**Hand-over note: film thickness tool for a 200 mm metal line**

The customer deposits opaque metal films and needs a picosecond ultrasonic thickness tool. This order is the measuring module with its operator console. An existing wafer loader docks to it. We expect 40 modules a year.

**Measuring**
- Every point of a 200 mm notched wafer, 0.725 mm thick.
- Copper, aluminium and tungsten films from 50 nm to 4 µm, on 30 µm test pads.

**Loader, fixed**
- It brings the wafer in with its underside 1022 mm above the floor, reaching at most 280 mm past the docking face, measured to the wafer's centre, and lowers it 3.5 mm to set it down.
- Its blade is 55 mm wide and 3 mm thick, and ends 30 mm beyond the wafer's centre.
- It bolts to a flat face below 750 mm, with seven 12 mm pin holes and five M6 threads to its drawing.

**Site**
- Cleanroom at 20 to 24 °C. Surfaces are wiped with alcohol.
- Clean air must cross the wafer at 0.35 m/s or more.
- Pumps shake the floor from 10 Hz upward. No more than a tenth may reach the measurement.
- Available: 230 V single phase at 16 A, dry air at 0.55 MPa, house vacuum 80 kPa below ambient. There is no cooling water.
- The module must pass a door 1250 mm wide and 2100 mm high, and stand in a bay 1250 mm deep. The lift allows 900 kg.

**People**
- Operators stand. The keyboard belongs 900 to 1100 mm above the floor, and they lean on its support with 150 N.
- Class 1 to IEC 60825-1 in normal use. Trained staff must still be able to align the light path with the beam on.
- Site fitters without laser training must reach cooling and air from behind, with the laser enclosure closed.

**Cost**
Factory cost should stay under 180,000 euros. The pulsed laser alone takes about 80,000, and there is no budget for tooling that 40 a year cannot repay.

**Design reasoning**

**What the film and the pad demand**

A light pulse launches sound in the film, and a second, delayed pulse reads the echo. In copper, the slowest of the three metals, sound runs at about 4.7 nm/ps, so 4 µm there and back takes 8000 / 4.7 = 1700 ps. A reflector that sends light back lengthens the path by twice its travel, so 0.15 mm gives 1 ps and I need at least 255 mm of stroke.

The pad sets the lens. A 4 mm beam at 800 nm through a 45 mm lens gives 4 × 0.8 × 45 / (π × 4) = 11.5 µm, stretched to 16 µm at 45 degrees. A 100 mm lens would be easier to keep clear of the wafer, but its 36 µm spot overruns the pad.

**Optics above the wafer, not beside it**

The optics need a plate 993 mm long, and the X stage is over 400 mm long. Side by side they pass 1400 mm, and the lenses would hang on a long arm over the moving wafer. So the optics plate, 40 mm aluminium, stands on four columns over the stage. Two lens barrels reach down through it at 45 degrees, with a camera microscope between them. The barrel noses clear the focused wafer by 15 mm.

The laser head sits on the same plate. In the cabinet below, its beam would wander whenever the base floats. Its supply and its chiller go downstairs.

**Floating the measurement alone**

Rubber mounts at 8 Hz would amplify a 10 Hz floor. Air isolators at 2 Hz pass 1 / ((10/2)² − 1) = 4%. I float only base, stage and optics, about 370 kg by estimate, on four isolators rated 150 kg each. Cabinet, fans and loader stay on the floor.

The loader's height decides the base's shape. A slab laid on the isolators, whose tops are at 901 mm, would put the wafer at 901 + 30 + 210 = 1141 mm. So the 30 mm steel slab hangs between them from two beams and four caps, and the chuck comes to 1022 mm. A 100 mm slab would add about 300 kg, too much for both lift and isolators.

Sleeves under the slab pass through rings on the deck and stop the base after 4 mm in every direction. The nearest valve is 5.5 mm away.

**One short lift for focus and hand-over**

Y travels 105 mm each way. X travels from −105 to 125 mm, because at 105 mm the wafer would still lie 285 mm inside the docking face. At 125 mm it is 265 mm inside, within the arm's reach.

Both axes use ironless linear motors on bought profile rails, with optical scales. A granite stage on air bearings would run smoother, but the cost aim speaks against it.

Instead of driving the lift pins, I fix three PEEK pins and lower the chuck. Its 10 mm stroke gives 2 mm upward for focus and 8 mm down, which leaves the pins 6 mm proud for the 3 mm blade. The pins leave a 65 mm lane.

Only 24 mm is free under the lowered lift table, and an upright actuator with a 45 mm motor does not fit. A flat one pushes a 1:4 wedge instead. About 14 N of weight and 8 N of spring need roughly 22 / 4 = 6 N before friction, and the actuator gives 60 N. The wedge is hardened 440C, ground where the roller runs.

The wafer gate has its own 0.15 MPa regulator. On a 10 mm bore that is 11.8 N; line pressure would put 43 N on a trapped wafer.

**Two nanoseconds along the rear wall**

A hollow corner cube travels 310 mm on one rail, driven by a 5 mm lead ball screw. It returns the beam parallel even when the carriage tilts slightly, which a flat mirror does not. Folding the beam twice would halve the stroke but add another reflector to align, and the plate has the length. The two paths match about 5 mm from one end, so 305 / 0.15 = 2030 ps remain.

**Guards that still permit alignment**

The beams run in a black box with a lid and a laser cover. Both, and the three doors, have coded two-channel switches; the same two chains run through the docked loader. Opening any of them drops a spring-return shutter and removes drive torque. A trapped service key passes the upper door, optics door, cover and lid for the shutter only. It locks out drives and gate, and the lower door, loader and stop button still cut the beam.

At the rear, the skin is split at the deck. The lower panel comes off alone and bares only the service bays. The panel above it is a fixed guard, whose screws lie under the upper rear panel.

**Air, heat and water**

A roof filter feeds the hood. A second filter blows across the wafer at 0.45 m/s. Without site water, the laser gets a closed chiller loop, with float switches in a drip tray and in a sump milled into the optics plate. The cabinet draws 2370 W, of which about 2200 W heat the lower bays. Exhaust fans moving 600 m³/h carry that away at 2200 / (0.167 × 1200) = 11 K.

**Metalwork for forty a year**

Castings and moulded covers need patterns and tools, so I design none. The frame is sawn S235 tube, welded and powder coated. Outside the console, the wall skins are 1.2 mm polished 304, laser cut and folded, and stand alcohol; the console doors are 1.5 mm DC01, coated. A welded frame wanders, so I allow 3 mm either way and take it up with slots, wide holes and picked shims.

Optic mounts are milled from 6061 and anodised; lens barrels are turned from 303. The chuck is milled, ground, hard anodised and lapped. Laser, modulator, camera, glass, guides, motors, drives, isolators, chiller and filters are bought.

The keyboard shelf sits between the two console doors. It is a closed sheet box, because a single 2 mm plate would sag 4.5 mm under 150 N at its edge.

**Order of assembly**

1. Weld and coat the frame; fit casters and feet.
2. Fill the lower bays.
3. Set the isolators and lower in the slab with its beams.
4. Lower in the stage, built on the bench; fit wafer gate, wafer filter and columns.
5. Align the optics on their plate, bring it in from the docking side 65 mm high so that the barrel noses clear the frame, and set it on its columns.
6. Fit docking plate, roof, doors and skins, then test the interlocks.

**Check against the brief**

- **Size:** met. 1102 mm wide, 1094 mm deep with shelf, 1857 mm high over the roof screws, against a door of 1250 × 2100 mm and a bay 1250 mm deep.
- **Mass:** 750 kg estimated against 900 kg; to be weighed.
- **Loader:** reach and hand-over met, hole places open. Reach 265 mm, blade lane 65 mm, seven 12 mm holes and five M6 threads, whose places are still to be checked against its drawing. The wafer arrives 2 mm above the pins, and the lowered blade keeps 1.5 mm to wafer and chuck. The wafer passes only 3 mm below the rail across the portal, so the arm's height must be set with care.
- **Whole wafer:** met, with at least 5 mm to spare at each edge.
- **Films:** 4 µm copper met on stroke, 2030 ps against 1700. The 50 nm end is to be tested.
- **Pads:** 16 µm spot calculated; to be tested with stage and camera.
- **Floor vibration:** 4% calculated; to be tested, with the settling time after each stage move.
- **Air over the wafer:** not met at the edge. At full Y travel the wafer's edge lies 10 mm beyond the filter's opening, where only about half of the 0.45 m/s is left. The opening must grow from 390 mm to more than 2 × (105 + 100) = 410 mm. The still air beside the stream also slows its flanks, by about a tenth of the way, so I reckon with 500 mm. How a filter that wide is held and brought in has to be worked out, and the speed over the whole wafer is to be tested.
- **Supplies:** met. 2370 / 230 = 10.3 A; air and vacuum as offered; no site water.
- **Alcohol, room temperature:** wiping and drift over 20 to 24 °C are to be tested.
- **Class 1 and alignment:** provided for; to be tested and certified with the loader docked.
- **Rear service:** reach met, eye safety not met. With the lower panel off, stray light can come through the deck's open cable ways and hook hole, through the 4 mm gaps round the stop sleeves, through the slit between the deck and the fixed panel, and through the slits of about 4 mm that the deck leaves to the side skin, the front skin and the lower door. Fitters' eyes are at stake, so light traps must cover all of these first, and what still passes is to be measured. Their shape has to be worked out: they have to leave the exhaust its air, the stop sleeves their 4 mm of play and the floating base's cables their slack.
- **Keyboard:** height met, with the shelf top at 982 mm. 150 N at its edge pulls on the 1.5 mm apron behind it with 150 × 190 / 45 = 633 N; how far that gives is to be tested.
- **Cost:** not costed. Parts and labour have to be summed against the 180,000 euros before release. Bought guides, the bolted steel base and sheet skins without tooling serve it.

A weak spot stays open: the hood holds only an estimated 1.5 Pa over the room, and only with the loader docked. Whether that keeps dust out is to be tested. The lid's friction stay holds about 5.3 N m against 4.1 N m, which depends on the washers staying dry. That one I can't accept above the head and hands of whoever aligns the beams: the stay needs a catch that locks the open lid by itself and is released by hand. A plain notch at the end of the stay's slot won't do, because the washers hold the lid before it can settle there. A sprung catch has to be worked out.

The wider filter, the light traps and the lid's catch are not yet in the model below, and I hold back its release until all three are and the cost is summed.

design.py (build123d, millimetres) builds the pieces and their assembly, and ends with product, the parts list, where each made piece names the folder of its shop programs. Its other words: bodies: what moves as one, the first standing still; joins: how the copies of a body hold; joints: a tree, each at 0 in the pose drawn; stops: copies that meet at the end of a range; loops: pins that close a linkage; couples: gears, screws, belts and cables; followers: pushed along until they touch; springs: their two ends; cables: drawn only; order: each copy with the way it comes from, and how far; show: about six seconds of the product at work; along: threaded on before the wire is fixed; carries: the load of its use; yearly: how many are made in a year; spec: the ratings, loads, sizes and flows of such a product; drives: what moves each axis; tools: tool points with their payload; unit: two parts of one bought reducer or screw; harnesses: wires and cables with their ends, holds and runs, cut to length. Part 1 of 14:

FILE: design.py
"""Picosecond ultrasonic film thickness tool for 200 mm wafers: the measuring module with its console."""

import math
from collections import defaultdict, namedtuple
from itertools import cycle

from build123d import *


X, Y, Z = Vector(1, 0, 0), Vector(0, 1, 0), Vector(0, 0, 1)

# Metric screws: pitch, clearance hole, counterbore; heads as (across, high, key)
PITCH = {2: 0.4, 2.5: 0.45, 3: 0.5, 4: 0.7, 5: 0.8, 6: 1, 8: 1.25, 10: 1.5, 12: 1.75}
CLEARANCE = {2: 2.4, 2.5: 2.9, 3: 3.4, 4: 4.5, 5: 5.5, 6: 6.6, 8: 9, 10: 11}
COUNTERBORE = {2: 4.5, 2.5: 5, 3: 6, 4: 8, 5: 10, 6: 11, 8: 15, 10: 18}
HEADS = {
    "Cap": {2: (3.8, 2, 1.5), 2.5: (4.5, 2.5, 2), 3: (5.5, 3, 2.5), 4: (7, 4, 3), 5: (8.5, 5, 4), 6: (10, 6, 5), 8: (13, 8, 6), 10: (16, 10, 8)},
    "Button": {3: (5.7, 1.65, 2), 4: (7.6, 2.2, 2.5), 5: (9.5, 2.75, 3), 6: (10.5, 3.3, 4), 8: (14, 4.4, 5)},
}
STANDARDS = {"Cap": "ISO4762", "Button": "ISO7380"}
CLINCH_SHANK = 5.4  # of an M4 self-clinching nut
RIVET_NUT_SHANK, RIVET_NUT_BULGE = {4: 6, 5: 7, 8: 11}, 1.5
DOWEL_GRIP = 0.03  # how much smaller a pressed dowel's seat is reamed
PIN_RIDGES = 0.1  # how much larger a grooved pin is over its ridges; 0.15 to 0.2 before it is driven in
PIN_NECK = 3  # from a grooved pin's free end to the middle of its neck
PLUG_RIB = 0.15  # how far the ribs of a tube plug reach into the wall
CELL_PITCH = {16: 0.5, 20: 0.75, 24: 1, 30: 1}  # the fine threads of optical cells and plugs
C_MOUNT = (25.4, 0.794)  # C mount, 1-32 UN

# Sockets, by the plug that they take: width, height (none if round), how far the mouth stands proud, and the length of the plug
SOCKETS = {
    "C13": (25, 17, 0, 44), "USB-A": (13, 6, 0, 24), "RJ45": (12, 7, 0, 22), "barrel": (6, None, 0, 24), "IDC 14": (21, 7, 4, 4.5), "IDC 26": (36, 7, 4, 4.5),
    "D-sub 9": (17, 8, 6, 34), "D-sub 15": (25, 8, 6, 34), "D-sub 25": (39, 8, 6, 34), "pluggable 5.08 4": (22, 9, 4, 10), "pluggable 3.81 6": (25, 8, 4, 10),
    "pluggable 5.08 6": (32, 9, 4, 10), "M12 17": (11, None, 12, 40), "M12 power 6": (11, None, 12, 46),
    "BNC": (9.6, None, 12, 28), "SMA": (6.3, None, 6, 14), "M8 4": (7, None, 8, 30), "M12 4": (11, None, 12, 40), "M12 8": (11, None, 12, 40), "M23 6": (23, None, 15, 60),
    "JST XH 5": (13, 4.5, 0, 3), "JST XH 8": (20.5, 4.5, 0, 3), "fitting": (10, None, 10, 0),
    "ferrule": (3.5, None, 0, 5), "spade 6.3": (0.8, 6.3, 2, 12), "solder": (0.8, 2, 3, 1), "mould": (9, None, 3, 0), "lead": (5, None, 2, 0),
}

# Materials and finishes
BLACK_ANODISED, GREY_ANODISED = "#1e1e20 anodised aluminium", "#48484a anodised aluminium"
FRAME_STEEL = ("mild steel S235", "#1d1e20 paint")
CONSOLE_SHEET = ("steel DC01", "#232426 paint")
MIRROR_SHEET = ("stainless steel 304", "chrome")
STAINLESS = ("stainless steel 304", "stainless steel")
TURNED_STAINLESS = ("stainless steel 303", "stainless steel")
BLACK_STEEL = ("mild steel S235", "blackened steel")
DOOR_GEAR_STEEL = "structural steel S355"
BLACK_ALUMINIUM = ("aluminium 6061-T6", BLACK_ANODISED)
GREY_ALUMINIUM = ("aluminium 6061-T6", GREY_ANODISED)
PAINTED_ALUMINIUM = ("aluminium 6061-T6", "#2a2b2c paint")
BRIGHT_ALUMINIUM = ("aluminium 6061-T6", "aluminium")
BLACK_SHEET = ("aluminium 5052-H32", BLACK_ANODISED)
GREY_SHEET = ("aluminium 5052-H32", GREY_ANODISED)
BRIGHT_SHEET = ("aluminium 5052-H32", "aluminium")

# Cabinet
HALF_WIDTH, HALF_DEPTH = 550, 450
FRAME_LEFT, FRAME_RIGHT, FRAME_Y = -540, 530, 420
HOOD_X = 540
BASE_Z, DECK_Z, DECK_T = 100, 750, 6
RING_TOP, SEAM_Z = 1058, 1065
HOOD_TOP = 1847
PANEL_T, PANEL_RADIUS, CONSOLE_T, ROOF_T = 1.2, 2, 1.5, 1.5
FRAME_ALLOWANCE = 3  # the welded, coated frame may stray by so much either way; shims, slots and wide holes take it up
TAB_SLOT, WIDE_HOLE, PANEL_WASHER, PANEL_SHIM_D = (12, 6), 9, (15, 5.3, 1.2), 18

# Frame: hollow sections as (width, height, wall)
RAIL, BAR, POST, LEG = 40, 30, 25, 80
RAIL_TUBE, BAR_TUBE, POST_TUBE = (RAIL, RAIL, 3), (BAR, BAR, 2), (POST, POST, 2)
DOCK_LEG_TUBE, CONSOLE_LEG_TUBE, HINGE_LEG_TUBE = (LEG, LEG, 4), (RAIL, LEG, 3), (RAIL, 50, 3)
TUBE_WALLS = {"Dock leg": DOCK_LEG_TUBE[2], **dict.fromkeys(("Front base rail", "Rear base rail", "Base end rail", "Centre leg", "Console leg", "Deck rail"), RAIL_TUBE[2])}  # where thicker than the posts'
FRAME_MID = (FRAME_LEFT + FRAME_RIGHT) / 2
BASE_TOP, LEG_TOP = BASE_Z + RAIL, DECK_Z - DECK_T - RAIL
RAIL_Y = FRAME_Y - RAIL / 2
CROSS_XS = (FRAME_LEFT + RAIL / 2, FRAME_MID, FRAME_RIGHT - RAIL / 2)
POST_X, POST_Y = HOOD_X - POST / 2, FRAME_Y - POST / 2
ROOF_RAIL_X = -100
PORTAL_Y, GUSSET, GUSSET_T = 232.5, 75, 6
SILL_TOP, PORTAL_TOP = DECK_Z + BAR, SEAM_Z + PANEL_T + FRAME_ALLOWANCE
APRON_SEAT = 935
SHELF_RAIL_Z = APRON_SEAT + FRAME_ALLOWANCE
COMPUTER_BAR_TOP, MAINS_Z = 463, 389
MAINS_FRONT, MAINS_DEPTH, MAINS_LID_PLAY, MAINS_BAR_SCREW_X = -400, 250, 0.5, 215
CASTER_XS, CASTER_Y, CASTER_PLATE_T = (-420, -28, 400), 365, 10
FOOT_Y, FOOT_BOSS_D, FOOT_BOSS_H, FOOT_HOLE_D, FOOT_THREAD = 310, 35, 25, 22, (20, 2.5)
ANCHOR_Y, ANCHOR_HOLE = 55, 14  # for two M12 floor anchors in each foot
CORD_BAR_Y, LACING_BAR_YS = 60, (142.5, 315)  # the looms are tied to these bars
DECK_WAY_XS, ALIGNER_WAY_XS, DECK_PANEL_WAY_XS, DECK_PANEL_X, DECK_SOCKET_PITCH = (-305, -85), (180, 250), (25, 400), 206, 24
DECK_HOOK_AT, DECK_HOOK_D = (455, -58), 20
CONSOLE_WAY_XS, DECK_EDGE_GAP = (-160, -85), 5  # the deck reaches to this far from the skins' faces

# Air isolators
ISOLATOR_XS, ISOLATOR_Y = (-442.5, 467.5), 344.5
ISOLATOR, ISOLATOR_H, ISOLATOR_BOLT_Z = 85, 118, 16
ISOLATOR_TAB_T, ISOLATOR_SHIM_T = 5, 1.5
TENON_W, TENON_PLAY = 20, 0.2  # a slot in the deck places each tab for welding
BASE_STOPS, STOP_TUBE, STOP_GAP, STOP_FLANGE_T = ((-340, 320), (-235, 235)), (40, 4), 4, 6  # the floating base's travel stops

# Panels
PAN_DEPTH, SIDE_PAN_DEPTH, SIDE_PANEL_Y = 22, 9.5, 422
CONSOLE_RIGHT, PANEL_GAP = -8, 3
CONSOLE_W, CONSOLE_X = CONSOLE_RIGHT + HALF_WIDTH, (CONSOLE_RIGHT - HALF_WIDTH) / 2
UPPER_PANEL_XS, LOWER_PANEL_XS = (CONSOLE_RIGHT + PANEL_GAP, HALF_WIDTH), (CONSOLE_RIGHT + PANEL_GAP, FRAME_RIGHT + 2)
REAR_PANEL_XS = (-HALF_WIDTH, FRAME_RIGHT - 10)
ROOF_TOP = HOOD_TOP + ROOF_T
UPPER_PANEL_H, LOWER_PANEL_H = ROOF_TOP + PANEL_T - SEAM_Z, RING_TOP - BASE_Z + FRAME_ALLOWANCE + 2 * PANEL_T
TAB_XS, TAB_YS, TAB_W = (90, 300), (-200, 200), 36  # where the lower panels' tabs meet the frame
PANEL_POST_D = 12  # the rear lower panel is screwed to four posts from outside, and bares only the bays under the deck
REAR_SPLIT_ZS, MIDDLE_TAB_XS, MIDDLE_PAN_DEPTH = (752, 756), (-275, 275), 27  # over it a fixed panel guards beams and stage
PIN_COLLAR, PIN_H, PIN_SEAT, SEAM_SEAL_W, SEAM_SEAL_L, SIDE_SEAL_L, FRONT_SEAL_L = (12, 3), 14, 7, 6, 530, 835, 475
PIN_XS, PIN_YS, PIN_D = (150, 400), (-330, 330), 5
DRIVE_WINDOW_XS, DRIVE_WINDOW_ZS = (259, 415), (500, 638)
FILTER_X, FILTER_W, FILTER_L, FILTER_H, FILTER_HOLE = -315, 360, 660, 130, 6.6
LOUVRE, LOUVRE_PITCH = (100, 8), 14  # 0.14 m2 in all, so that the exhaust fans draw on the room and not on the wafer's space

# Docking side
DOCK_T, DOCK_Y, DOCK_BOTTOM, DOCK_PIN_D = 10, 422, 95, 12
DOCK_WINDOW, DOCK_SLOT = ((-201, 153), (285, 532)), ((229, 340), (161, 620))
DOCK_BOLTS = [(-388, 508), (388, 508), (-388, 186), (388, 186), (363, 398)]
DOCK_PIN_HOLES = [(-310, 613), (-310, 403), (-310, 163), (400, 613), (400, 403), (400, 163), (281, 117)]
DOCK_TAPPED_HOLES = [(-405, 714), (-405, 692), (-229, 714), (-192, 675), (70, 589)]
TRANSFER_RAIL_Z, TRANSFER_RAIL_H, TRANSFER_RAIL_Y = 1026, 30, 250
HANGER_YS, HANGER_BOTTOM, HANGER_T, HANGER_HOLE_YS = (254, 292), 405, 3, (263, 281)
HANGER_HOLE_ZS, HANGER_ROW = (420, 443, 492, 520, 577), (7, 14, 486)  # the large holes; count, pitch and middle of the small ones
BAR_SCREW_YS, SHELF_HOLES = (-161, 127), (484, (-80, -33))

# Console
PIVOT_X, PIVOT_Y, PIVOT_T, PIVOT_COLLAR, PIVOT_D, PIVOT_SEAT_D = -539, -439, 4, 1, 8, 6
PIVOT_SCREW_XS, PIVOT_SCREW_Y, SHIM_T, APRON_TAB_XS = (-490, -470), -411, 2, (-430, -190, -80)
BASE_PIVOT_SCREW_XS, BASE_PIVOT_SCREW_Y = (-531, -513), -410
CHECK_X, CHECK_LENGTH, CHECK_T, CHECK_LIFT, CHECK_PIN_D = -370, 300, 3, 2.5, 5  # the links that stop the doors
CHECK_PIN_L = 16  # it still passes the door's flange by 5 when the link droops by its end play
LOWER_DOOR_FACE = -502
LOWER_DOOR_ZS = (BASE_TOP + PIVOT_T + PIVOT_COLLAR, APRON_SEAT - SHIM_T - PIVOT_T - PIVOT_COLLAR)
DOOR_SWING = 100
HINGE_BLOCK_W, HINGE_BLOCK_T, PANEL_BLOCK_T = 80, 4, 3
SERVICE_KEY_X, SERVICE_KEY_Z, SERVICE_LAMP_Z = -60, 1740, 1695  # behind the upper door
OPENING_W, OPENING_ZS = 370, (1208, 1597)
BEZEL_RIM, BEZEL_T, BEZEL_RADIUS, RECESS = 15, 8, 3, 30
SCREEN_W, SCREEN_H, SCREEN_Z, MONITOR_T = 304, 228, 1451, 40
STRAP_POST_D, STRAP_POST_X, STRAP_POST_ZS = 12, 50, (1180, 1625)
STRIP_SETBACK, STRIP_H, BUTTON_Z = 7, 95, 1250
OFF_X, STOP_X, RESET_X, BUTTON_HOLE = -279, -207, -140, 22.3
LATCH_X, PANEL_LATCH_X, UPPER_LATCH_Z, LOWER_LATCH_Z, LATCH_AJAR, LATCH_PULLED, LATCH_SWING = -52, 34, 1462, 801, 18, 50, 90
LATCH_HOLE, LATCH_PIVOT_Y, KEEPER_Y, KEEPER_T, PAWL_BITE = ((-14, 14), (-73, 9)), 6, 27, 3, 5
KEEPER_ZS, PANEL_KEEPER_SCREW_ZS, DOOR_SWITCH_AT = (0, 76), (46, 82), (-6, 55)  # from the latch's pivot
SHELF_FRONT, SHELF_ZS, SHELF_CORNER, SHELF_T = -640, (935, 982), 18, 2
LEAD_HOLE_D, LEAD_HOLE_Z = 24, 1015

# Lower bays
TRAY_T, TRAY_HALF, TRAY_Y, TRAY_SCREW_X = 3, 255, 335, 248
TRAY_TOP = BASE_TOP + TRAY_T
SUPPLY_FRONT, SUPPLY_PANEL_W, SUPPLY_PANEL_ZS = -405, 450, (5, 188)
SUPPLY_W, SUPPLY_D, SUPPLY_H, SUPPLY_PANEL_T, KEY_BOSS_H = 432, 450, 203, 10, 5
EAR_W, EAR_ZS, EAR_SCREW_X, EAR_SCREW_ZS = 25, (14, 178), -232, (44, 58, 72, 166)
RACK_STRIP_XS, RACK_STRIP_T = (-262, -224), 3
SUPPLY_FOOT_W, SUPPLY_FOOT_H, TOE_T, TOE_BACK = 21, 16, 7, 37
LEFT_TOE_XS, TOE_FRONTS, TOE_SCREWS = (-35, -10), (2, 8), ((-18.5, 8.5), (13.5, 14))  # from the supply's side and its front face
MAINS_X, MAINS_W, MAINS_H, BOX_T, FLANGE_T = -270, 370, 220, 2, 5
BREAKER_X, MAIN_BREAKER_X, FUSE_XS, BREAKER_Z = -8, 140, (-163, -127), 70
BREAKER_W, MAIN_BREAKER_W, BREAKER_NOSE, BREAKER_BODY, BREAKER_DEPTH = 35, 25, 45, 44, 58
DIN_W, DIN_H, DIN_LENGTH = 35, 7.5, 270  # EN 60715 TH 35
ENTRY_Z, OUTLET_XS, OUTLET_HOLE, GLAND_X, GLAND_D, CONTROL_SOCKET_AT = 35, range(-150, 79, 38), (32.5, 24.8), 124, 20, (160, 175)
EARTH_BAR_X, EARTH_BAR, EARTH_WAY_PITCH, EARTH_WAY_Z, EARTH_TAB_DROP = -36, (280, 10, 13), 19, 6, 7.5
COMPUTER_XS, COMPUTER_FRONT, COMPUTER_D, COMPUTER_H = (30, 445), -418, 450, 177
BAY_W, BAY_H, BAY_D = 146, 42.5, 180  # 5.25 inch bay
CHASSIS_XS, CHASSIS_YS, CHASSIS_H = (200, 488), (-285, -35), 237
SIGNAL_UNIT_XS, SIGNAL_UNIT_YS, SIGNAL_UNIT_H = (120, 488), (86, 286), 209
FAN_COVER_YS, FAN_COVER_ZS, SIGNAL_LAMP_YS, SIGNAL_LAMP_Z = (-50, 70), (52, 172), (-82, -69, -56), 158
DRIVER_AT, CHILLER_Y = (105, -130), 255
CHILLER_HALF, CHILLER_H, CHILLER_FOOT_H = (165, 120), 318, 20
DRIP_HALF, DRIP_EAR, DRIP_FRONT, DRIP_H, DRIP_SCREW_Z = 175, 22, 95, 40, 32
DUCT_XS, DUCT_ZS, DUCT_DEPTH, FANS_AT, FANS_SIZE, FAN_PITCH, FAN_D = (-535, -135), (495, 740), 27, (-320, 600), (350, 55, 180), 174, 160
WASH_SIZE, WASH_Z, WASH_STAND_HALF, WASH_STAND_T, WASH_CORD_AT = (360, 400, 90), 960, 235, 4, (-492, -20)  # the filter that washes the wafer
SERVICE_X, SERVICE_Z, SERVICE_T = 235, 570, 3
LEDGE_Z, LEDGE_W, LEDGE_T, LEDGE_YS, LOADER_SOCKET_Y = 265, 39, 3, (-250, 25), -195
EARTH_STUD_D, EARTH_STUD_H, STUD_FLANGE, LUG_T, TIE_MOUNT_H, WIRE_CLIP_LIFT, PANEL_SOCKET_D = 5, 12, 1, 1, 5, 2.5, 12
BOARD_T, STANDOFF_D, STANDOFF_H = 1.6, 4.2, 10

# Floating base
SLAB_ZS, SLAB_XS, SLAB_TONGUE = (782, 812), (-445, 470), (490, 215)
SLAB_EYES = ((-385, 410), (-230, 230))
BEAM_YS, CAP_ZS, CAP_LENGTH, COLUMN, COLUMN_SCREW_X = (273, 298), (901, 945), 150, 80, 24
PLATE_ZS = (1060, 1100)
VALVE_OFFSET, VALVE_TOP, VALVE_HEAD_ZS, VALVE_HALF, VALVE_STANDOFF = 30, 853, (72, 84), 12, 16

# Wafer stage; the measuring spot lies on y = 0
SPOT_X, WAFER_D, WAFER_T = 150, 200, 0.725
X_TRAVEL, Y_TRAVEL, FOCUS_TRAVEL, WEDGE_RATIO = (-105, 125), (-105, 105), (-8, 2), 4
STAGE_PLATE_ZS, STAGE_PLATE_XS, STAGE_PLATE_Y = (821, 836), (-80, 455), 173
STAGE_PAD_D, STAGE_PADS = 40, [(x, y) for x in (-190, 208) for y in (-147, 147)]
STAGE_EYES = ((-110, 110), (-150, 150))
X_HALF_W, X_BASE_H, X_CHANNEL_Z, X_END_T, X_END_ZS, X_COVER_YS = 115, 30, 18, 15, (7, 84), (9, 94)
X_RAIL_Y, X_BLOCK_X, CARRIAGE_HALF, BUFFER_H = 75, 45, 75, 15
Y_BASE_Z, Y_SEAT, Y_WALL, Y_END_T = 927, 17, 30, 10
Y_RAIL_X, Y_BLOCK_Y, Y_CARRIAGE_HALF, Y_CARRIAGE_T = 52, 60, 136, 10
CHUCK_TOP, CHUCK_T, TABLE_T, ROLLER_ROOF = 1022, 12, 8, 3
LIFT_PIN_R, LIFT_PIN_D, LIFT_PIN_GAP, CHUCK_SCREW_R, VACUUM_RINGS = 40, 4, 2, 50, (20, 65, 90)
LIFT_PIN_STUD, LIFT_PIN_RELIEF = (3, 7), (2.3, 1.3)  # diameter and length
LIFT_POST_X, LIFT_POST_Y, LIFT_POST_D, LIFT_POST_H, BUSHING_D, ROLLER_D, AXLE_D = 64, 25, 6, 55, 12, 10, 3
BUSHING_SEAT, ROLLER_W, ROLLER_SLOT = 12.03, 4, 9
LIFT_SPRING_X, LIFT_SPRING_Y, LIFT_SPRING_D, LIFT_SPRING_WIRE, LIFT_ANCHOR_D, LIFT_ANCHOR_L = 79, 12, 6, 0.7, 3, 16
WEDGE_Y, WEDGE_HALF, WEDGE_FOOT, ACTUATOR_Y, ACTUATOR_Z, ACTUATOR_PILOT = -12, 28, 3, 62, 15, 22.1
WEDGE_STOP_X, WEDGE_STOP_D, WEDGE_STOP_L = 6.5, 5, 24
SHIELD_XS, SHIELD_ZS, WAFER_SLOT_W, WAFER_SLOT_ZS, GATE_STROKE = (390, 480), (935, 1056), 222, (1008, 1028), 25
WAFER_SENSOR_X, WAFER_SENSOR_YS, WAFER_SENSOR_H = 496, (-110, 150), 10
RIBBON_YS, RIBBON_BEND_X, RIBBON_CLAMP_X, RIBBON_LIFT, HOSE_LOOP_Y = (200, 244), 280, 210, 2, 165
JUNCTION_SIZE, JUNCTION_XS, JUNCTION_HOLES = (104, 88), (92, 129), ((-46, 22), (-28, 28))
BEAM_WINDOW, LEAD_GROOVE_X, LEAD_GROOVE_W, LEAD_GROOVE_H, LEAD_HOLE_AT = ((12, 125), (845, 885)), -24, 8, 7, (22, 114)
LOOP_Y, LOOP_XS, LOOP_TRAY_YS = -70, (-160, -90), (-230, 170)  # the Y axis's cable loop
# Profile guides: rail width, height, length, hole pitch and screw; block width, length, top over the rail's foot, hole spacing along and across
HEAVY_GUIDE = (15, 15, 400, 60, 4, 34, 57, 24, 26, 26)
LIGHT_GUIDE = (15, 10, 390, 40, 3, 32, 42, 16, 20, 25)
SMALL_GUIDE = (9, 6.5, 75, 20, 3, 20, 29, 10, 10, 15)
OFFSET_GUIDE = (*SMALL_GUIDE[:2], 35, *SMALL_GUIDE[3:])
# Ironless motors: track length, its two edges across, height; coil length, outer edge and top of its head
X_MOTOR = (360, -45, 25, 32, 120, 47, 36)
Y_MOTOR = (330, -33, 10, 20, 110, 26, 24)
READ_HEAD_H, RIDE_HEIGHT, SCALE_T = 22.5, 1, 0.5  # both heads ride at this height over their scales
Y_FLOOR = Y_SEAT + LIGHT_GUIDE[7] - READ_HEAD_H - RIDE_HEIGHT - SCALE_T
SHOULDER_W, SHOULDER_H = 8.5, 2  # the master rail of each axis is pushed against a milled shoulder
LOCATING_D, LOCATING_L, LOCATING_PLAY = 4, 16, 0.02  # dowels under the Y base and the head towers

# Optics; heights count from the top of the optics plate
PLATE_XS, PLATE_Y, HEAD_OPENING, HEAD_COVER_T = (-485, 508), 386, (128, 37), 3
BEAM_H, INCIDENCE, BEAM_OFFSET = 82, 45, 3
BOX_RIGHT, BOX_YS, BOX_H, WALL_LIP, SILL_H, SILL_NOTCH, LID_LEFT, LID_T, LID_SWING = 490, (-225, 280), 165, 14, 24, (340, 12), -40, 1.5, 75
STAY_Y, STAY_Z, STAY_LENGTH, STAY_T, STAY_BLOCK_T, WASHER_T, DISC_SPRINGS_H, FRICTION_D = 135, 138, 330, 8, 14, 1.6, 2.65, 18
HANDLE_SPAN, HANDLE_REACH, HANDLE_BAR, HANDLE_Z = 96, 35, 8, 95
SPRING_X, SPRING_ARM, SPRING_ANCHOR, SPRING_D, SPRING_WIRE, STAY_PIN_D, TRACK_DROP = 446.4, 70, (200, 130), 8, 1, 5, 15
STAY_PIN_SHOULDER, STAY_PIN_THREAD, STAY_PIN_HEAD = 6, 4, (9, 4, 2.5)
LASER_XS, LASER_YS, LASER_H, LASER_BEAM_Y = (-470, -55), (-208, -58), 130, -150
SUMP_XS, SUMP_YS, GUTTER_XS, GUTTER_END, SUMP_DEPTH, SUMP_CORNER, SUMP_SWITCH_Y = (-482, -412), (-85, 10), (-458, -428), 160, 24, 7.5, -35
TURN_X, PUMP_Y, SPLITTER_X, MODULATOR_X, COMBINER_X, PUMP_TABLE_X, PUMP_RETURN_X, MONITOR_AT = 15, 120, -120, -195, -250, -338, -395, (-330, 37)
PUMP_TABLE_HALF, PUMP_TABLE_YS, PUMP_TABLE_T, CHANNEL_YS, CHANNEL_DEPTH, PILLAR_D, PILLARS = 33, (-63, 114), 26, (36, 106), 16, 30, (-16, (-26, 85))
ROOF_PRISM_X, ROOF_PRISM_Y, ROOF_PRISM_HALF, GLASS_PLATE_T, ARM_OPTICS_Y, DRUM_D, DRUM_SEAT, DUMP_FOOT_T = 11, 44, 18, 3, 21, 14, 10, 4
OFFSET_Y, OFFSET_YS, OFFSET_TRAVEL, OFFSET_AXIS_Z, OFFSET_SPRING_D, OFFSET_POCKET, STEM_D, SPINDLE_THREAD = 72, (42, 100), (-1.5, 3.5), -7, 6, 8, 6, (3.5, 0.5)
DRUM_PIN_D, DRUM_PIN_L, DRUM_LEVER_Z, DRUM_LEVER_ANGLE, DRUM_SWING, DRUM_STOP_R, DRUM_STOP_SEAT = 3, 24, 13, 135, 90, 11, 8
STEERING_Y, STEERING_HALF, STEERING_BORE, STEERING_H = -24, 6, 7, 13
REFLECTOR_XS, REFLECTOR_D, REFLECTOR_BORE, REFLECTOR_APEX, PROBE_YS, DELAY_SCREW_Y, DELAY_SCREW_Z = (300, 358), 66, 58, 30, (175, 215), 236, 32
DELAY_X, DELAY_TRAVEL, DELAY_RAIL_Y, DELAY_BASE_T, DELAY_HALF, DELAY_LEAD, NUT_SEAT, MOTOR_PILOT = 280, (-300, 10), 182, 10, 25, 5, 24.1, 30.1
PICK_OFF_X, LENS_POST_Y, SENSOR_Y, IRIS_X, POLARISER_X, DETECTOR_X = 322, -107, -174, 362, 397, 440
HALF_MIRROR_D, HALF_MIRROR_T, PICK_OFF_DROP, PICK_OFF_TOP, PICK_OFF_BACK = 25.4, 3, 18, 4, 26
SENSOR_CUBE_XS, SENSOR_CUBE_HALF, SENSOR_CUBE_ZS, SENSOR_LAP, SENSOR_ARM_END, SENSOR_ARM_DROP = (-34, 14), 22.5, (-30, 25), (7, 8), 98, 22
PEDESTAL_XS, PEDESTAL_YS, SENSOR_BORE, ATTENUATOR_X = (50, 70), (-33, 19), 12, 38
BARREL_D, BARREL_REACH, TOWER_XS, TOWER_YS, TOWER_H, TOWER_HOLES = 30, (30, 135), (42, 128), (36, 52), 100, ((112, 123), (78, 95))
BACK_FOCUS, BARREL_THREAD_L, BARREL_RELIEF = 41.5, 19, (28.4, 3)  # the lens's; the focusing thread with its relief
SPIGOT_D, SPIGOT_PLAY, SPIGOT_ZS, PLUG_FLANGE, ROD_MIRROR_D, ROD_MIRROR_END, LOCK_SCREW = 22, 0.04, (24, 34), (32, 2), 10, 31, (4, 10)  # the turning mirrors' plugs
PERISCOPE_REACH, PERISCOPE_TILT, BAFFLE_GAP, BAFFLE_T = 162, 38, (-5, 8), 8
LOWER_BAFFLE_XS, UPPER_BAFFLE_XS, BAFFLE_FRONTS, BEAM_SLOT_W, BEAM_SLOT_END = (-64, 3), (-73, -7), (-14, -22), 9.5, 12
FOLD_MIRROR_D, FOLD_MIRROR_T, FOLD_ARM_ZS, TARGET_BAR_XS, TARGET_BAR_ZS, TARGET_PIN_D = 16, 6, (2, 12), (44, 62), (31, 39), 5
CARD_Y, CARD_Z, CARD_SIZE, CARD_SPACER_H = -100, 82, (100, 80), 8
VISION_BOX_W, VISION_BOX_YS, VISION_BOX_H, MICROSCOPE_YS, MICROSCOPE_H, MICROSCOPE_WAIST = 176, (10, 152), 50, (-34, 110), 104, (35, 39)
MICROSCOPE_COVER_HALF, MICROSCOPE_COVER_ZS, OBJECTIVE_COVER_ZS, JACK_SCREW_AT = 38, (47, 101), (4, 26), (33, 79)
CAMERA_Y, CAMERA_H, CAMERA_LEAD_X, OBJECTIVE_SEAT = 80, 22, -57, 17
WALL_COVER_T, TRACK_T = 4, 3
LOOM_HOLE, WALL_WINDOW, LID_STUD_AT = ((430, 460), (105, 135)), ((-5, 60), (131, 156)), (230, 145)
SPARE_HOLES, SMALL_SPARE_HOLES = [(305, 40), (266, -192)], ((291, 301), (-5, 10))
JIG_SCREW_XS, JIG_SCREW_Y, SPARE_MOUNT_AT = (220, 340), -175, (404, 136)
PLATE_BLANK_AT, RIGHT_BLANK_AT, REAR_BLANK_AT, PLAIN_WASHER = (240, -138), (-101, 143), (317, 140), (9, 4.3, 0.8)


# ======================================================================== Features

SKETCH_PLANES = {"X": Plane.YZ, "Y": Plane.XZ, "Z": Plane.XY}
AXES = {"X": X, "Y": Y, "Z": Z}
CUT = Mode.SUBTRACT


def both(half, middle=0):
    return (middle - half, middle + half)


def row(count, step, middle=0):
    return [middle + (k - (count - 1) / 2) * step for k in range(count)]


def grid(xs, ys, zs):
    xs, ys, zs = (v if isinstance(v, (tuple, list)) else [v] for v in (xs, ys, zs))
    return [(x, y, z) for x in xs for y in ys for z in zs]


def polar(radius, angle):
    return (radius * math.cos(math.radians(angle)), radius * math.sin(math.radians(angle)))


def at(x=0, y=0, z=0, turn=0):
    return Location((x, y, z), (0, 0, turn))


def aim(point, way):
    """A place at point whose z axis runs along way."""
    return Location(Plane(origin=point, z_dir=way))


def block(xs, ys, zs, mode=Mode.ADD):
    """A box between two x, two y and two z."""
    with Locations((min(xs), min(ys), min(zs))):
        Box(abs(xs[1] - xs[0]), abs(ys[1] - ys[0]), abs(zs[1] - zs[0]), align=Align.MIN, mode=mode)


def rod(d, starts, way, length, mode=Mode.ADD):
    """A round boss or hole from each start."""
    with Locations(*[aim(p, way) for p in (starts if isinstance(starts, list) else [starts])]):
        Cylinder(d / 2, length, align=(Align.CENTER, Align.CENTER, Align.MIN), mode=mode)


def outline(plane, corners):
    """A sketch through corners (u, v) or (u, v, radius)."""
    with BuildSketch(plane) as sketch:
        Polygon(*[c[:2] for c in corners], align=None)
        for u, v, radius in (c for c in corners if len(c) == 3):
            fillet(sketch.vertices().sort_by_distance((u, v, 0))[0], radius)
    return sketch.sketch


def oblong(us, vs, radius):
    return [(us[0], vs[0], radius), (us[1], vs[0], radius), (us[1], vs[1], radius), (us[0], vs[1], radius)]


def prism(axis, corners, span, mode=Mode.ADD):
    """An outline extruded along an axis; its corners are (y, z) for X, (x, z) for Y and (x, y) for Z."""
    plane = SKETCH_PLANES[axis]
    start = Plane(AXES[axis] * min(span), plane.x_dir, plane.z_dir)
    extrude(outline(start, corners), abs(span[1] - span[0]), dir=AXES[axis], mode=mode)


def turned(profile, place=Location(), mode=Mode.ADD):
    """A profile of (radius, height) revolved about the z axis of place."""
    revolve(outline(Plane(place * Plane.XZ.location), profile), Axis.Z.located(place), mode=mode)


def bent(axis, line, t, span, radius=None):
    """Sheet of thickness t folded along a line of corners; the metal lies to the left of the line."""
    radius = radius or t
    points = [Vector(*p) for p in line]
    ways = [(b - a).normalized() for a, b in zip(points, points[1:])]
    near, far = [], []
    for p, before, after in zip(points, [ways[0], *ways], [*ways, ways[-1]]):
        q = p + Z.cross(before + after) * (t / (1 + before.dot(after)))
        turn = before.cross(after).Z
        radii = [(), ()] if abs(turn) < 1e-6 else [(radius + t,), (radius,)][:: 1 if turn > 0 else -1]
        near.append((p.X, p.Y, *radii[0]))
        far.append((q.X, q.Y, *radii[1]))
    prism(axis, near + far[::-1], span)


def pan(width, height, depth, t, radius=None):
    """A panel with four flanges toward +y; its face lies in y = 0, centred in x and standing on z = 0."""
    corner, half = (radius or t) + t, width / 2
    bent("Z", [(-half, depth), (-half, 0), (half, 0), (half, depth)], t, (corner, height - corner), radius)
    bent("X", [(depth, height), (0, height), (0, 0), (depth, 0)], t, both(half - corner), radius)


def tray(width, depth, height, t):
    """An open box, centred on the origin, with its floor on z = 0."""
    for axis, half, span in (("Y", width / 2, depth / 2), ("X", depth / 2, width / 2)):
        bent(axis, [(-half, height), (-half, 0), (half, 0), (half, height)], t, both(span - 2 * t))


def tube(axis, section, length):
    """A cut length of hollow section (width, height, wall), centred on the origin."""
    w, h, wall = section
    prism(axis, oblong(both(w / 2), both(h / 2), 2 * wall), both(length / 2))
    prism(axis, oblong(both(w / 2 - wall), both(h / 2 - wall), wall), both(length / 2), CUT)


def slots(axis, centres, length, width, span):
    """Round-ended vent slots."""
    plane = SKETCH_PLANES[axis]
    with BuildSketch(Plane(AXES[axis] * min(span), plane.x_dir, plane.z_dir)) as sketch:
        with Locations(*centres):
            SlotOverall(length, width)
    extrude(sketch.sketch, abs(span[1] - span[0]), dir=AXES[axis], mode=CUT)


# ======================================================================== Parts list, screw patterns, joins

Screw = namedtuple("Screw", "copy d length piece through into place grip sink bore entry sheet nut")
Port = namedtuple("Port", "plug place poles pitch")
PIECES, PLACES, BODIES, JOINS, SCREWS = {}, defaultdict(list), defaultdict(list), [], []
THREADS = defaultdict(list)  # the threads of each piece, in its own coordinates; screw_holes adds the tapped holes
PORTS = defaultdict(dict)  # the sockets, terminals and hose fittings of each bought unit
FITTED = defaultdict(list)  # the clinch nuts, studs and tie mounts on each copy


def stand(name, places, body):
    """Places copies of a piece; body is one name, or one for each copy."""
    for k, place in enumerate(places):
        PLACES[name].append(place)
        BODIES[body if isinstance(body, str) else body[k]].append(f"{name}-{len(PLACES[name])}")


def made(name, stock, *places, body="frame", **more):
    PIECES[name] = {"folder": name.lower().replace(" ", "_"), "material": stock[0], "finish": stock[1], **more}
    stand(name, places, body)


def bought(name, what, finish, grams, *places, body="frame", **more):
    PIECES[name] = {"bought": what, "finish": finish, "grams": grams, "threads": THREADS[name], **more}
    stand(name, places, body)


def standard(name, what, *places, body="frame"):
    PIECES[name] = {"bought": what}
    stand(name, places, body)


def thread(name, male, d, pitch, start, end):
    listed = {"male": male, "d": d, "pitch": pitch, "from": [round(v, 3) for v in start], "to": [round(v, 3) for v in end]}
    if listed not in THREADS[name]:
        THREADS[name].append(listed)


def tap(name, d, starts, way, depth, pitch=None, drilled=0):
    """Tapped holes that take something other than a screw; drilled is the depth of a blind hole's core."""
    pitch = pitch or (PITCH | CELL_PITCH)[d]
    rod(d, starts, way, depth, CUT)
    if drilled:
        rod(d - pitch, starts, way, drilled, CUT)
    for start in starts if isinstance(starts, list) else [starts]:
        thread(name, False, d, pitch, start, Vector(start) + way.normalized() * depth)


def copies(name):
    return [f"{name}-{k + 1}" for k in range(len(PLACES[name]))] if name in PIECES else [name]


def named(names):
    return [copy for name in names.split(", ") for copy in copies(name)]


def place_of(copy):
    name, _, number = copy.rpartition("-")
    return PLACES[name][int(number) - 1]


def body_of(copy):
    return next(body for body, members in BODIES.items() if copy in members)


def attach(name, host, place, how):
    """Fixes one more copy of a small part to a piece."""
    stand(name, [place], body_of(host))
    FITTED[host].append(copies(name)[-1])
    JOINS.append([copies(name)[-1], host, how])
    return copies(name)[-1]


def join(name, other, how, count=1):
    """Joins each copy of a piece to the nearest copy, or the nearest few, of another."""
    for copy in copies(name):
        nearest = sorted(copies(other), key=lambda c: (place_of(c).position - place_of(copy).position).length)
        JOINS.extend([copy, mate, how] for mate in nearest[:count])


def fasten(size, piece, into, spots, out, grip, sink=0, bore=None, through=(), sheet=None, nut="Clinch nut"):
    """A screw pattern. Spots lie on the face of piece where the screws enter, in its own coordinates, and out points to the
    heads; the threads in the pieces named by into begin grip below that face; sink is the depth of the counterbores.
    With sheet, the screws pass a wall of that thickness into nuts that are set in it."""
    head, d, length = size
    name = f"{head} screw M{d}x{length}"
    for copy in copies(piece):
        for spot in spots:
            entry = aim(spot, out)
            standard(name, f"{STANDARDS[head]} M{d}x{length}", place_of(copy) * entry * at(z=-sink), body=body_of(copy))
            SCREWS.append(Screw(copies(name)[-1], d, length, copy, through, into.split(", "), place_of(copy) * entry, grip, sink, bore or COUNTERBORE[d], entry, sheet, nut))
            if sheet:
                seat = SCREWS[-1].place * at(z=-grip - sheet) * Rot(180, 0, 0)
                host = min(named(into), key=lambda c: sorted(round(abs(v)) for v in place_of(c).position - seat.position)[1:])
                attach(nut, host, seat, "press" if nut == "Clinch nut" else "stake")


def fasten_to_frame(d, piece, into, spots, out, grip, sink=0, head="Button", **words):
    """Screws that go into rivet nuts in the frame's tubes; the nuts sit in bare holes, so they earth the bare panels too."""
    wall = TUBE_WALLS.get(into.split(", ")[0], POST_TUBE[2])
    nut, length = f"Rivet nut M{d} grip {wall}", next(stock for stock in (12, 16, 20) if stock >= grip - sink + wall + RIVET_NUT_BULGE + d)
    bought(nut, f"flush blind rivet nut M{d} for a wall of {wall}", "zinc steel", round(d**3 / 90, 1), material="mild steel S235", set=True)
    thread(nut, False, d, PITCH[d], (0, 0, RIVET_NUT_BULGE), (0, 0, RIVET_NUT_BULGE + d))
    fasten((head, d, length), piece, into, spots, out, grip, sink, sheet=wall, nut=nut, **words)


def screw_holes(name, builder):
    """Cuts the clearance holes, counterbores and tapped holes that the screw patterns give a piece."""
    solid, cuts = builder.part.solids()[0], {}
    room = solid.bounding_box()

    def hole(place, d, start, end):
        mouth, way = (place * at(z=-start)).position, -place.z_axis.direction
        cuts[tuple(round(v, 2) for v in (*mouth, *way, d))] = Solid.make_cylinder(d / 2, end - start, Plane(mouth, z_dir=way))

    def in_metal(place, depth):
        point = (place * at(z=-depth)).position
        return all(lo < v < hi for lo, v, hi in zip(room.min, point, room.max)) and solid.is_inside(point)

    for s in SCREWS:
        if s.piece in copies(name) and s.grip:
            hole(s.entry, CLEARANCE[s.d], 0, s.grip)
            if s.sink > 0:
                hole(s.entry, s.bore, 0, s.sink)
        for place in (p.inverse() * s.place for p in PLACES[name] if name in (*s.through, *s.into)):
            if name in s.through:
                hole(place, CLEARANCE[s.d], 0, s.grip)
            elif s.sheet:
                if in_metal(place, s.grip + 0.5):
                    hole(place, CLINCH_SHANK if s.nut == "Clinch nut" else RIVET_NUT_SHANK[s.d], s.grip, s.grip + s.sheet)
            elif in_metal(place, s.grip + 0.5):
                pitch = PITCH[s.d]
                tapped = s.sink + s.length + 2 * pitch
                drilled = tapped + 2 * pitch
                depths = [s.grip + k / 2 for k in range(1, math.ceil(2 * (drilled + s.d / 2 + 0.5 - s.grip)))]
                far_face = next((depth for depth in depths if not in_metal(place, depth + 0.1)), None)
                hole(place, s.d, s.grip, far_face or tapped)
                if not far_face:
                    hole(place, round(s.d - pitch + 0.01, 1), tapped, drilled)
                thread(name, False, s.d, pitch, (place * at(z=-s.grip)).position, (place * at(z=-(far_face or tapped))).position)
    if cuts:
        add(list(cuts.values()), mode=CUT)


def port(name, key, plug, spot, out, across=None, poles=1, pitch=0):
    """A socket or a row of terminals on the face of a bought unit, in its own coordinates."""
    PORTS[name][key] = Port(plug, Location(Plane(origin=spot, x_dir=across, z_dir=out)), poles, pitch)


def sockets(name):
    """Adds the ports of a unit to its body."""
    for plug, place, poles, pitch in PORTS[name].values():
        wide, high, proud, _ = SOCKETS[plug]
        with BuildSketch(Plane(place)) as mouth:
            with Locations(*grid(row(poles, pitch), 0, 0)):
                RectangleRounded(wide, high, min(wide, high) / 5) if high else Circle(wide / 2)
        extrude(mouth.sketch, proud or -(high or wide), mode=Mode.ADD if proud else CUT)
        if plug == "C13":  # the three pins of an IEC 60320 C14 inlet
            with Locations(*[place * at(x, y, -9) for x, y in ((-7, -2), (7, -2), (0, 2))]):
                Box(2, 4, 16)


def make_screw(head, d, length):
    across, high, key = HEADS[head][d]
    tip = min(0.12 * d, 0.6)
    crown = [(across / 2, 0.9 * high), (0.45 * across, high)] if head == "Cap" else [(across / 2, 0.15 * high), (0.44 * across, 0.48 * high), (0.22 * across, high)]
    with BuildPart() as screw:
        turned([(0, -length), (d / 2 - tip, -length), (d / 2, tip - length), (d / 2, 0), (across / 2, 0), *crown, (0, high)])
        with BuildSketch(Plane.XY.offset(high)):
            RegularPolygon(key / 2, 6, major_radius=False)
        extrude(amount=-0.55 * high, mode=CUT)
    return screw.part


def make_ring(outside, bore, high):
    with BuildPart() as ring:
        with BuildSketch():
            Circle(outside / 2)
            Circle(bore / 2, mode=CUT)
        extrude(amount=high)
    return ring.part


def make_nut(flats, d, high):
    with BuildPart() as nut:
        with BuildSketch():
            RegularPolygon(flats / 2, 6, major_radius=False)
            Circle(d / 2, mode=CUT)
        extrude(amount=high)
    return nut.part


def make_clinch_nut():
    with BuildPart() as nut:
        turned([(2, -0.9), (CLINCH_SHANK / 2, -0.9), (CLINCH_SHANK / 2, 0), (3.95, 0), (3.95, 2), (2, 2)])
    return nut.part


standard("Clinch nut", "CLINCH M4")


def make_rivet_nut(d, wall):
    """As set; the origin lies on the inner face of the wall."""
    shank, top = RIVET_NUT_SHANK[d] / 2, RIVET_NUT_BULGE + d
    with BuildPart() as nut:  # its small head sinks into the broken edge of the hole
        turned([(d / 2, -wall), (shank, -wall), (shank, 0), (shank + 1.2, 0), (shank + 1.2, RIVET_NUT_BULGE), (shank, RIVET_NUT_BULGE), (shank, top), (d / 2, top)])
    return nut.part


def make_set_screw(d, length):
    tip = 0.12 * d
    with BuildPart() as screw:
        turned([(0, -length), (d / 2 - tip, -length), (d / 2, tip - length), (d / 2, 0), (0, 0)])
        with BuildSketch():
            RegularPolygon(d / 4, 6, major_radius=False)
        extrude(amount=-0.39 * length, mode=CUT)
    return screw.part


def dowel_seats(spots, way, play):
    """Blind reamed seats for one half of the locating dowels."""
    rod(LOCATING_D + play, spots, way, LOCATING_L / 2 + 1, CUT)


def make_dowel(d, length):
    with BuildPart() as dowel:
        rod(d, (0, 0, 0), Z, length)
        chamfer(dowel.edges().filter_by(GeomType.CIRCLE), d / 10)
    return dowel.part


def make_grooved_pin(d, length):
    """A dowel with a neck for a spring's hook; the ridges of its grooved end grip in the seat."""
    root, (low, high) = 0.32 * d, both(1, length - PIN_NECK)
    with BuildPart() as pin:
        add(make_dowel(d, length))
        rod(d + PIN_RIDGES, (0, 0, 1), Z, length / 3 - 1.5)
        turned([(root, low, d / 10), (d, low), (d, high), (root, high, d / 10)], mode=CUT)
    return pin.part


# ======================================================================== Welded frame


def make_member(name, axis, section, length, pins=()):
    """Pins are the places (x, y) of the seats for panel pins in its top."""
    with BuildPart() as member:
        tube(axis, section, length)
        for x, y in pins:
            rod(PIN_SEAT, (x, y, section[1] / 2), -Z, section[2], CUT)
        screw_holes(name, member)
    return member.part


def make_front_base_rail():
    return make_member("Front base rail", "X", RAIL_TUBE, FRAME_RIGHT - FRAME_LEFT)

def make_rear_base_rail():
    return make_member("Rear base rail", "X", RAIL_TUBE, FRAME_RIGHT - FRAME_LEFT)


def make_base_end_rail():
    with BuildPart() as rail:
        tube("Y", RAIL_TUBE, 2 * (FRAME_Y - RAIL))
        rod(FOOT_HOLE_D, grid(0, both(FOOT_Y), -RAIL / 2), Z, RAIL, CUT)  # the studs of the feet pass through
        screw_holes("Base end rail", rail)
    return rail.part


def make_base_middle_rail():
    return make_member("Base middle rail", "Y", RAIL_TUBE, 2 * (FRAME_Y - RAIL))


def make_dock_leg():
    return make_member("Dock leg", "Z", DOCK_LEG_TUBE, LEG_TOP - BASE_TOP)


def make_console_leg():
    return make_member("Console leg", "Z", CONSOLE_LEG_TUBE, LEG_TOP - BASE_TOP)


def make_hinge_leg():
    """It stands back from the base rail's face, behind the lower door's pivot plate and the laser supply's foot."""
    return make_member("Hinge leg", "Z", HINGE_LEG_TUBE, LEG_TOP - BASE_TOP)


def make_centre_leg():
    return make_member("Centre leg", "Z", RAIL_TUBE, LEG_TOP - BASE_TOP)


def make_side_bar():
    return make_member("Side bar", "Y", BAR_TUBE, 2 * (FRAME_Y - LEG))


def make_middle_bar():
    return make_member("Middle bar", "Y", BAR_TUBE, 2 * (FRAME_Y - RAIL))


def make_mains_bar():
    return make_member("Mains bar", "X", POST_TUBE, CROSS_XS[1] - CROSS_XS[0] - RAIL)


def make_lacing_bar():
    return make_member("Lacing bar", "X", POST_TUBE, CROSS_XS[1] - CROSS_XS[0] - RAIL)


def make_rack_hanger():
    """A pierced strip that ties the computer's bar to the deck's cross rail, behind the docking plate's slot."""
    with BuildPart() as hanger:
        block((0, HANGER_T), HANGER_YS, (0, LEG_TOP - HANGER_BOTTOM))
        for d, y, zs in zip((5, 8), HANGER_HOLE_YS, (row(*HANGER_ROW), HANGER_HOLE_ZS)):
            rod(d, grid(0, y, [z - HANGER_BOTTOM for z in zs]), X, HANGER_T, CUT)
    return hanger.part


def make_deck_rail():
    return make_member("Deck rail", "X", RAIL_TUBE, FRAME_RIGHT - FRAME_LEFT)


def make_deck_cross_rail():
    return make_member("Deck cross rail", "Y", RAIL_TUBE, 2 * (FRAME_Y - RAIL))


LEFT_BAY_X, RIGHT_BAY_X = (CROSS_XS[0] + CROSS_XS[1]) / 2, (CROSS_XS[1] + CROSS_XS[2]) / 2
LEG_MID, HINGE_LEG_FACE = (BASE_TOP + LEG_TOP) / 2, LEG - FRAME_Y - HINGE_LEG_TUBE[1]
made("Front base rail", FRAME_STEEL, at(FRAME_MID, -RAIL_Y, BASE_Z + RAIL / 2))
made("Rear base rail", FRAME_STEEL, at(FRAME_MID, RAIL_Y, BASE_Z + RAIL / 2))
made("Base end rail", FRAME_STEEL, at(CROSS_XS[0], 0, BASE_Z + RAIL / 2), at(CROSS_XS[2], 0, BASE_Z + RAIL / 2, 180))
made("Base middle rail", FRAME_STEEL, at(FRAME_MID, 0, BASE_Z + RAIL / 2))
made("Dock leg", FRAME_STEEL, *[at(FRAME_RIGHT - LEG / 2, y, LEG_MID) for y in both(FRAME_Y - LEG / 2)])
made("Hinge leg", FRAME_STEEL, at(CROSS_XS[0], HINGE_LEG_FACE + HINGE_LEG_TUBE[1] / 2, LEG_MID))
made("Console leg", FRAME_STEEL, at(CROSS_XS[0], FRAME_Y - LEG / 2, LEG_MID))
made("Centre leg", FRAME_STEEL, *[at(FRAME_MID, y, LEG_MID) for y in both(RAIL_Y)])
made("Side bar", FRAME_STEEL, at(CROSS_XS[0] + (RAIL - BAR) / 2, 0, MAINS_Z - BAR / 2), at(CROSS_XS[2] - (RAIL - BAR) / 2, 0, COMPUTER_BAR_TOP - BAR / 2))
made("Middle bar", FRAME_STEEL, at(FRAME_MID - (RAIL - BAR) / 2, 0, MAINS_Z - BAR / 2), at(FRAME_MID + (RAIL - BAR) / 2, 0, COMPUTER_BAR_TOP - BAR / 2))
made("Mains bar", FRAME_STEEL, *[at(LEFT_BAY_X, y, MAINS_Z - POST / 2) for y in (MAINS_FRONT + FLANGE_T + POST / 2, MAINS_FRONT + MAINS_DEPTH - FLANGE_T - SHIM_T - POST / 2)])
made("Lacing bar", FRAME_STEEL, at(LEFT_BAY_X, CORD_BAR_Y, MAINS_Z - POST / 2), *[at(RIGHT_BAY_X, y, COMPUTER_BAR_TOP - POST / 2) for y in LACING_BAR_YS])
made("Deck rail", FRAME_STEEL, *[at(FRAME_MID, y, LEG_TOP + RAIL / 2) for y in both(RAIL_Y)])
made("Deck cross rail", FRAME_STEEL, *[at(x, 0, LEG_TOP + RAIL / 2) for x in CROSS_XS])
made("Rack hanger", FRAME_STEEL, at(place_of("Side bar-2").position.X + BAR / 2, 0, HANGER_BOTTOM))
# MIG fillets throughout; the frame is powder coated as one
for number, base_rail, leg in ((1, "Front base rail", "Hinge leg"), (2, "Rear base rail", "Console leg")):
    for member in ("Base end rail", "Base middle rail", f"Dock leg-{number}", leg, f"Centre leg-{number}"):
        join(member, base_rail, "weld")
for leg in ("Dock leg", "Hinge leg", "Console leg", "Centre leg"):
    join(leg, "Deck rail", "weld")
for member in ("Base end rail-1", "Deck cross rail-1", "Side bar-1"):
    join("Hinge leg", member, "weld")
join("Side bar-1", "Console leg", "weld")
join("Side bar-2", "Dock leg", "weld", 2)
join("Middle bar", "Centre leg", "weld", 2)
for member in ("Hinge leg-1", "Centre leg-1"):
    join("Mains bar-1", member, "weld")
for member in ("Side bar-1", "Middle bar-1"):
    join("Mains bar-2", member, "weld")
    join("Lacing bar-1", member, "weld")
for member in ("Side bar-2", "Middle bar-2"):
    join("Lacing bar-2", member, "weld")
    join("Lacing bar-3", member, "weld")
join("Deck cross rail", "Deck rail", "weld", 2)
for member in ("Side bar-2", "Deck cross rail-3"):
    join("Rack hanger", member, "weld")
fasten_to_frame(5, "Side bar-2", "Side bar", grid(BAR / 2, BAR_SCREW_YS, 0), X, 0)  # for the clamps of the loader's cables


def make_deck():
    """It reaches into the pans and the lower door, and so parts the clean space from the exhausted bays."""
    left, side, front, rear = DECK_EDGE_GAP - HALF_WIDTH, SIDE_PANEL_Y - DECK_EDGE_GAP, DECK_EDGE_GAP - HALF_DEPTH, FRAME_Y + DECK_EDGE_GAP
    door, hinge, latch, (notch_left, notch_right) = LOWER_DOOR_FACE + DECK_EDGE_GAP, PIVOT_X + 20, LATCH_X - 20, both(9, CONSOLE_RIGHT)
    right = LOWER_PANEL_XS[1] - DECK_EDGE_GAP
    edge = [(FRAME_RIGHT, -FRAME_Y), (FRAME_RIGHT, FRAME_Y, 3), (REAR_PANEL_XS[1], FRAME_Y), (REAR_PANEL_XS[1], rear, 3), (FRAME_LEFT, rear, 3), (FRAME_LEFT, side), (left, side, 3),
            (left, -side, 3), (FRAME_LEFT, -side), (FRAME_LEFT, -FRAME_Y), (hinge, -FRAME_Y, 3), (hinge, door, 12), (latch, door, 8), (latch, door + 18, 3), (notch_left, door + 18, 12),
            (notch_left, -FRAME_Y, 3), (notch_right, -FRAME_Y, 3), (notch_right, front, 5), (right, front, 5), (right, -FRAME_Y)]
    with BuildPart() as deck:
        prism("Z", [(x - FRAME_MID, *rest) for x, *rest in edge], (-DECK_T, 0))
        rod(PIN_SEAT + 2 * TENON_PLAY, [(x - FRAME_MID, POST_Y, 0) for x in MIDDLE_TAB_XS], -Z, DECK_T, CUT)
        for xs, y, half in ((CONSOLE_WAY_XS, -ISOLATOR_Y, 25), (ALIGNER_WAY_XS, -ISOLATOR_Y, 20), (DECK_WAY_XS, ISOLATOR_Y, 25), (DECK_PANEL_WAY_XS, ISOLATOR_Y, 20)):
            prism("Z", oblong([x - FRAME_MID for x in xs], both(half, y), 15), (-DECK_T, 0), CUT)  # ways for cables and hoses
        rod(DECK_HOOK_D, (DECK_HOOK_AT[0] - FRAME_MID, DECK_HOOK_AT[1], 0), -Z, DECK_T, CUT)  # the plate is lifted by a hook here
        rod(STOP_BORE, [(x - FRAME_MID, y, 0) for x, y, _ in grid(*BASE_STOPS, 0)], -Z, DECK_T, CUT)
        prism("Z", oblong(both(20, WASH_CORD_AT[0] + 12 - FRAME_MID), both(22, WASH_CORD_AT[1]), 8), (-DECK_T, 0), CUT)  # for the wafer filter's cord
        for x, y, _ in ((tab * at(ISOLATOR_TAB_T / 2)).position for tab in PLACES["Isolator tab"]):
            block(both(ISOLATOR_TAB_T / 2 + TENON_PLAY, x - FRAME_MID), both(TENON_W / 2 + TENON_PLAY, y), (-DECK_T, 0), CUT)
        screw_holes("Deck", deck)
    return deck.part


def make_caster_plate():
    with BuildPart() as plate:
        prism("Z", oblong(both(55), both(42), 8), (-CASTER_PLATE_T, 0))
        screw_holes("Caster plate", plate)
    return plate.part


def make_foot_boss():
    return make_ring(FOOT_BOSS_D, FOOT_THREAD[0], FOOT_BOSS_H)
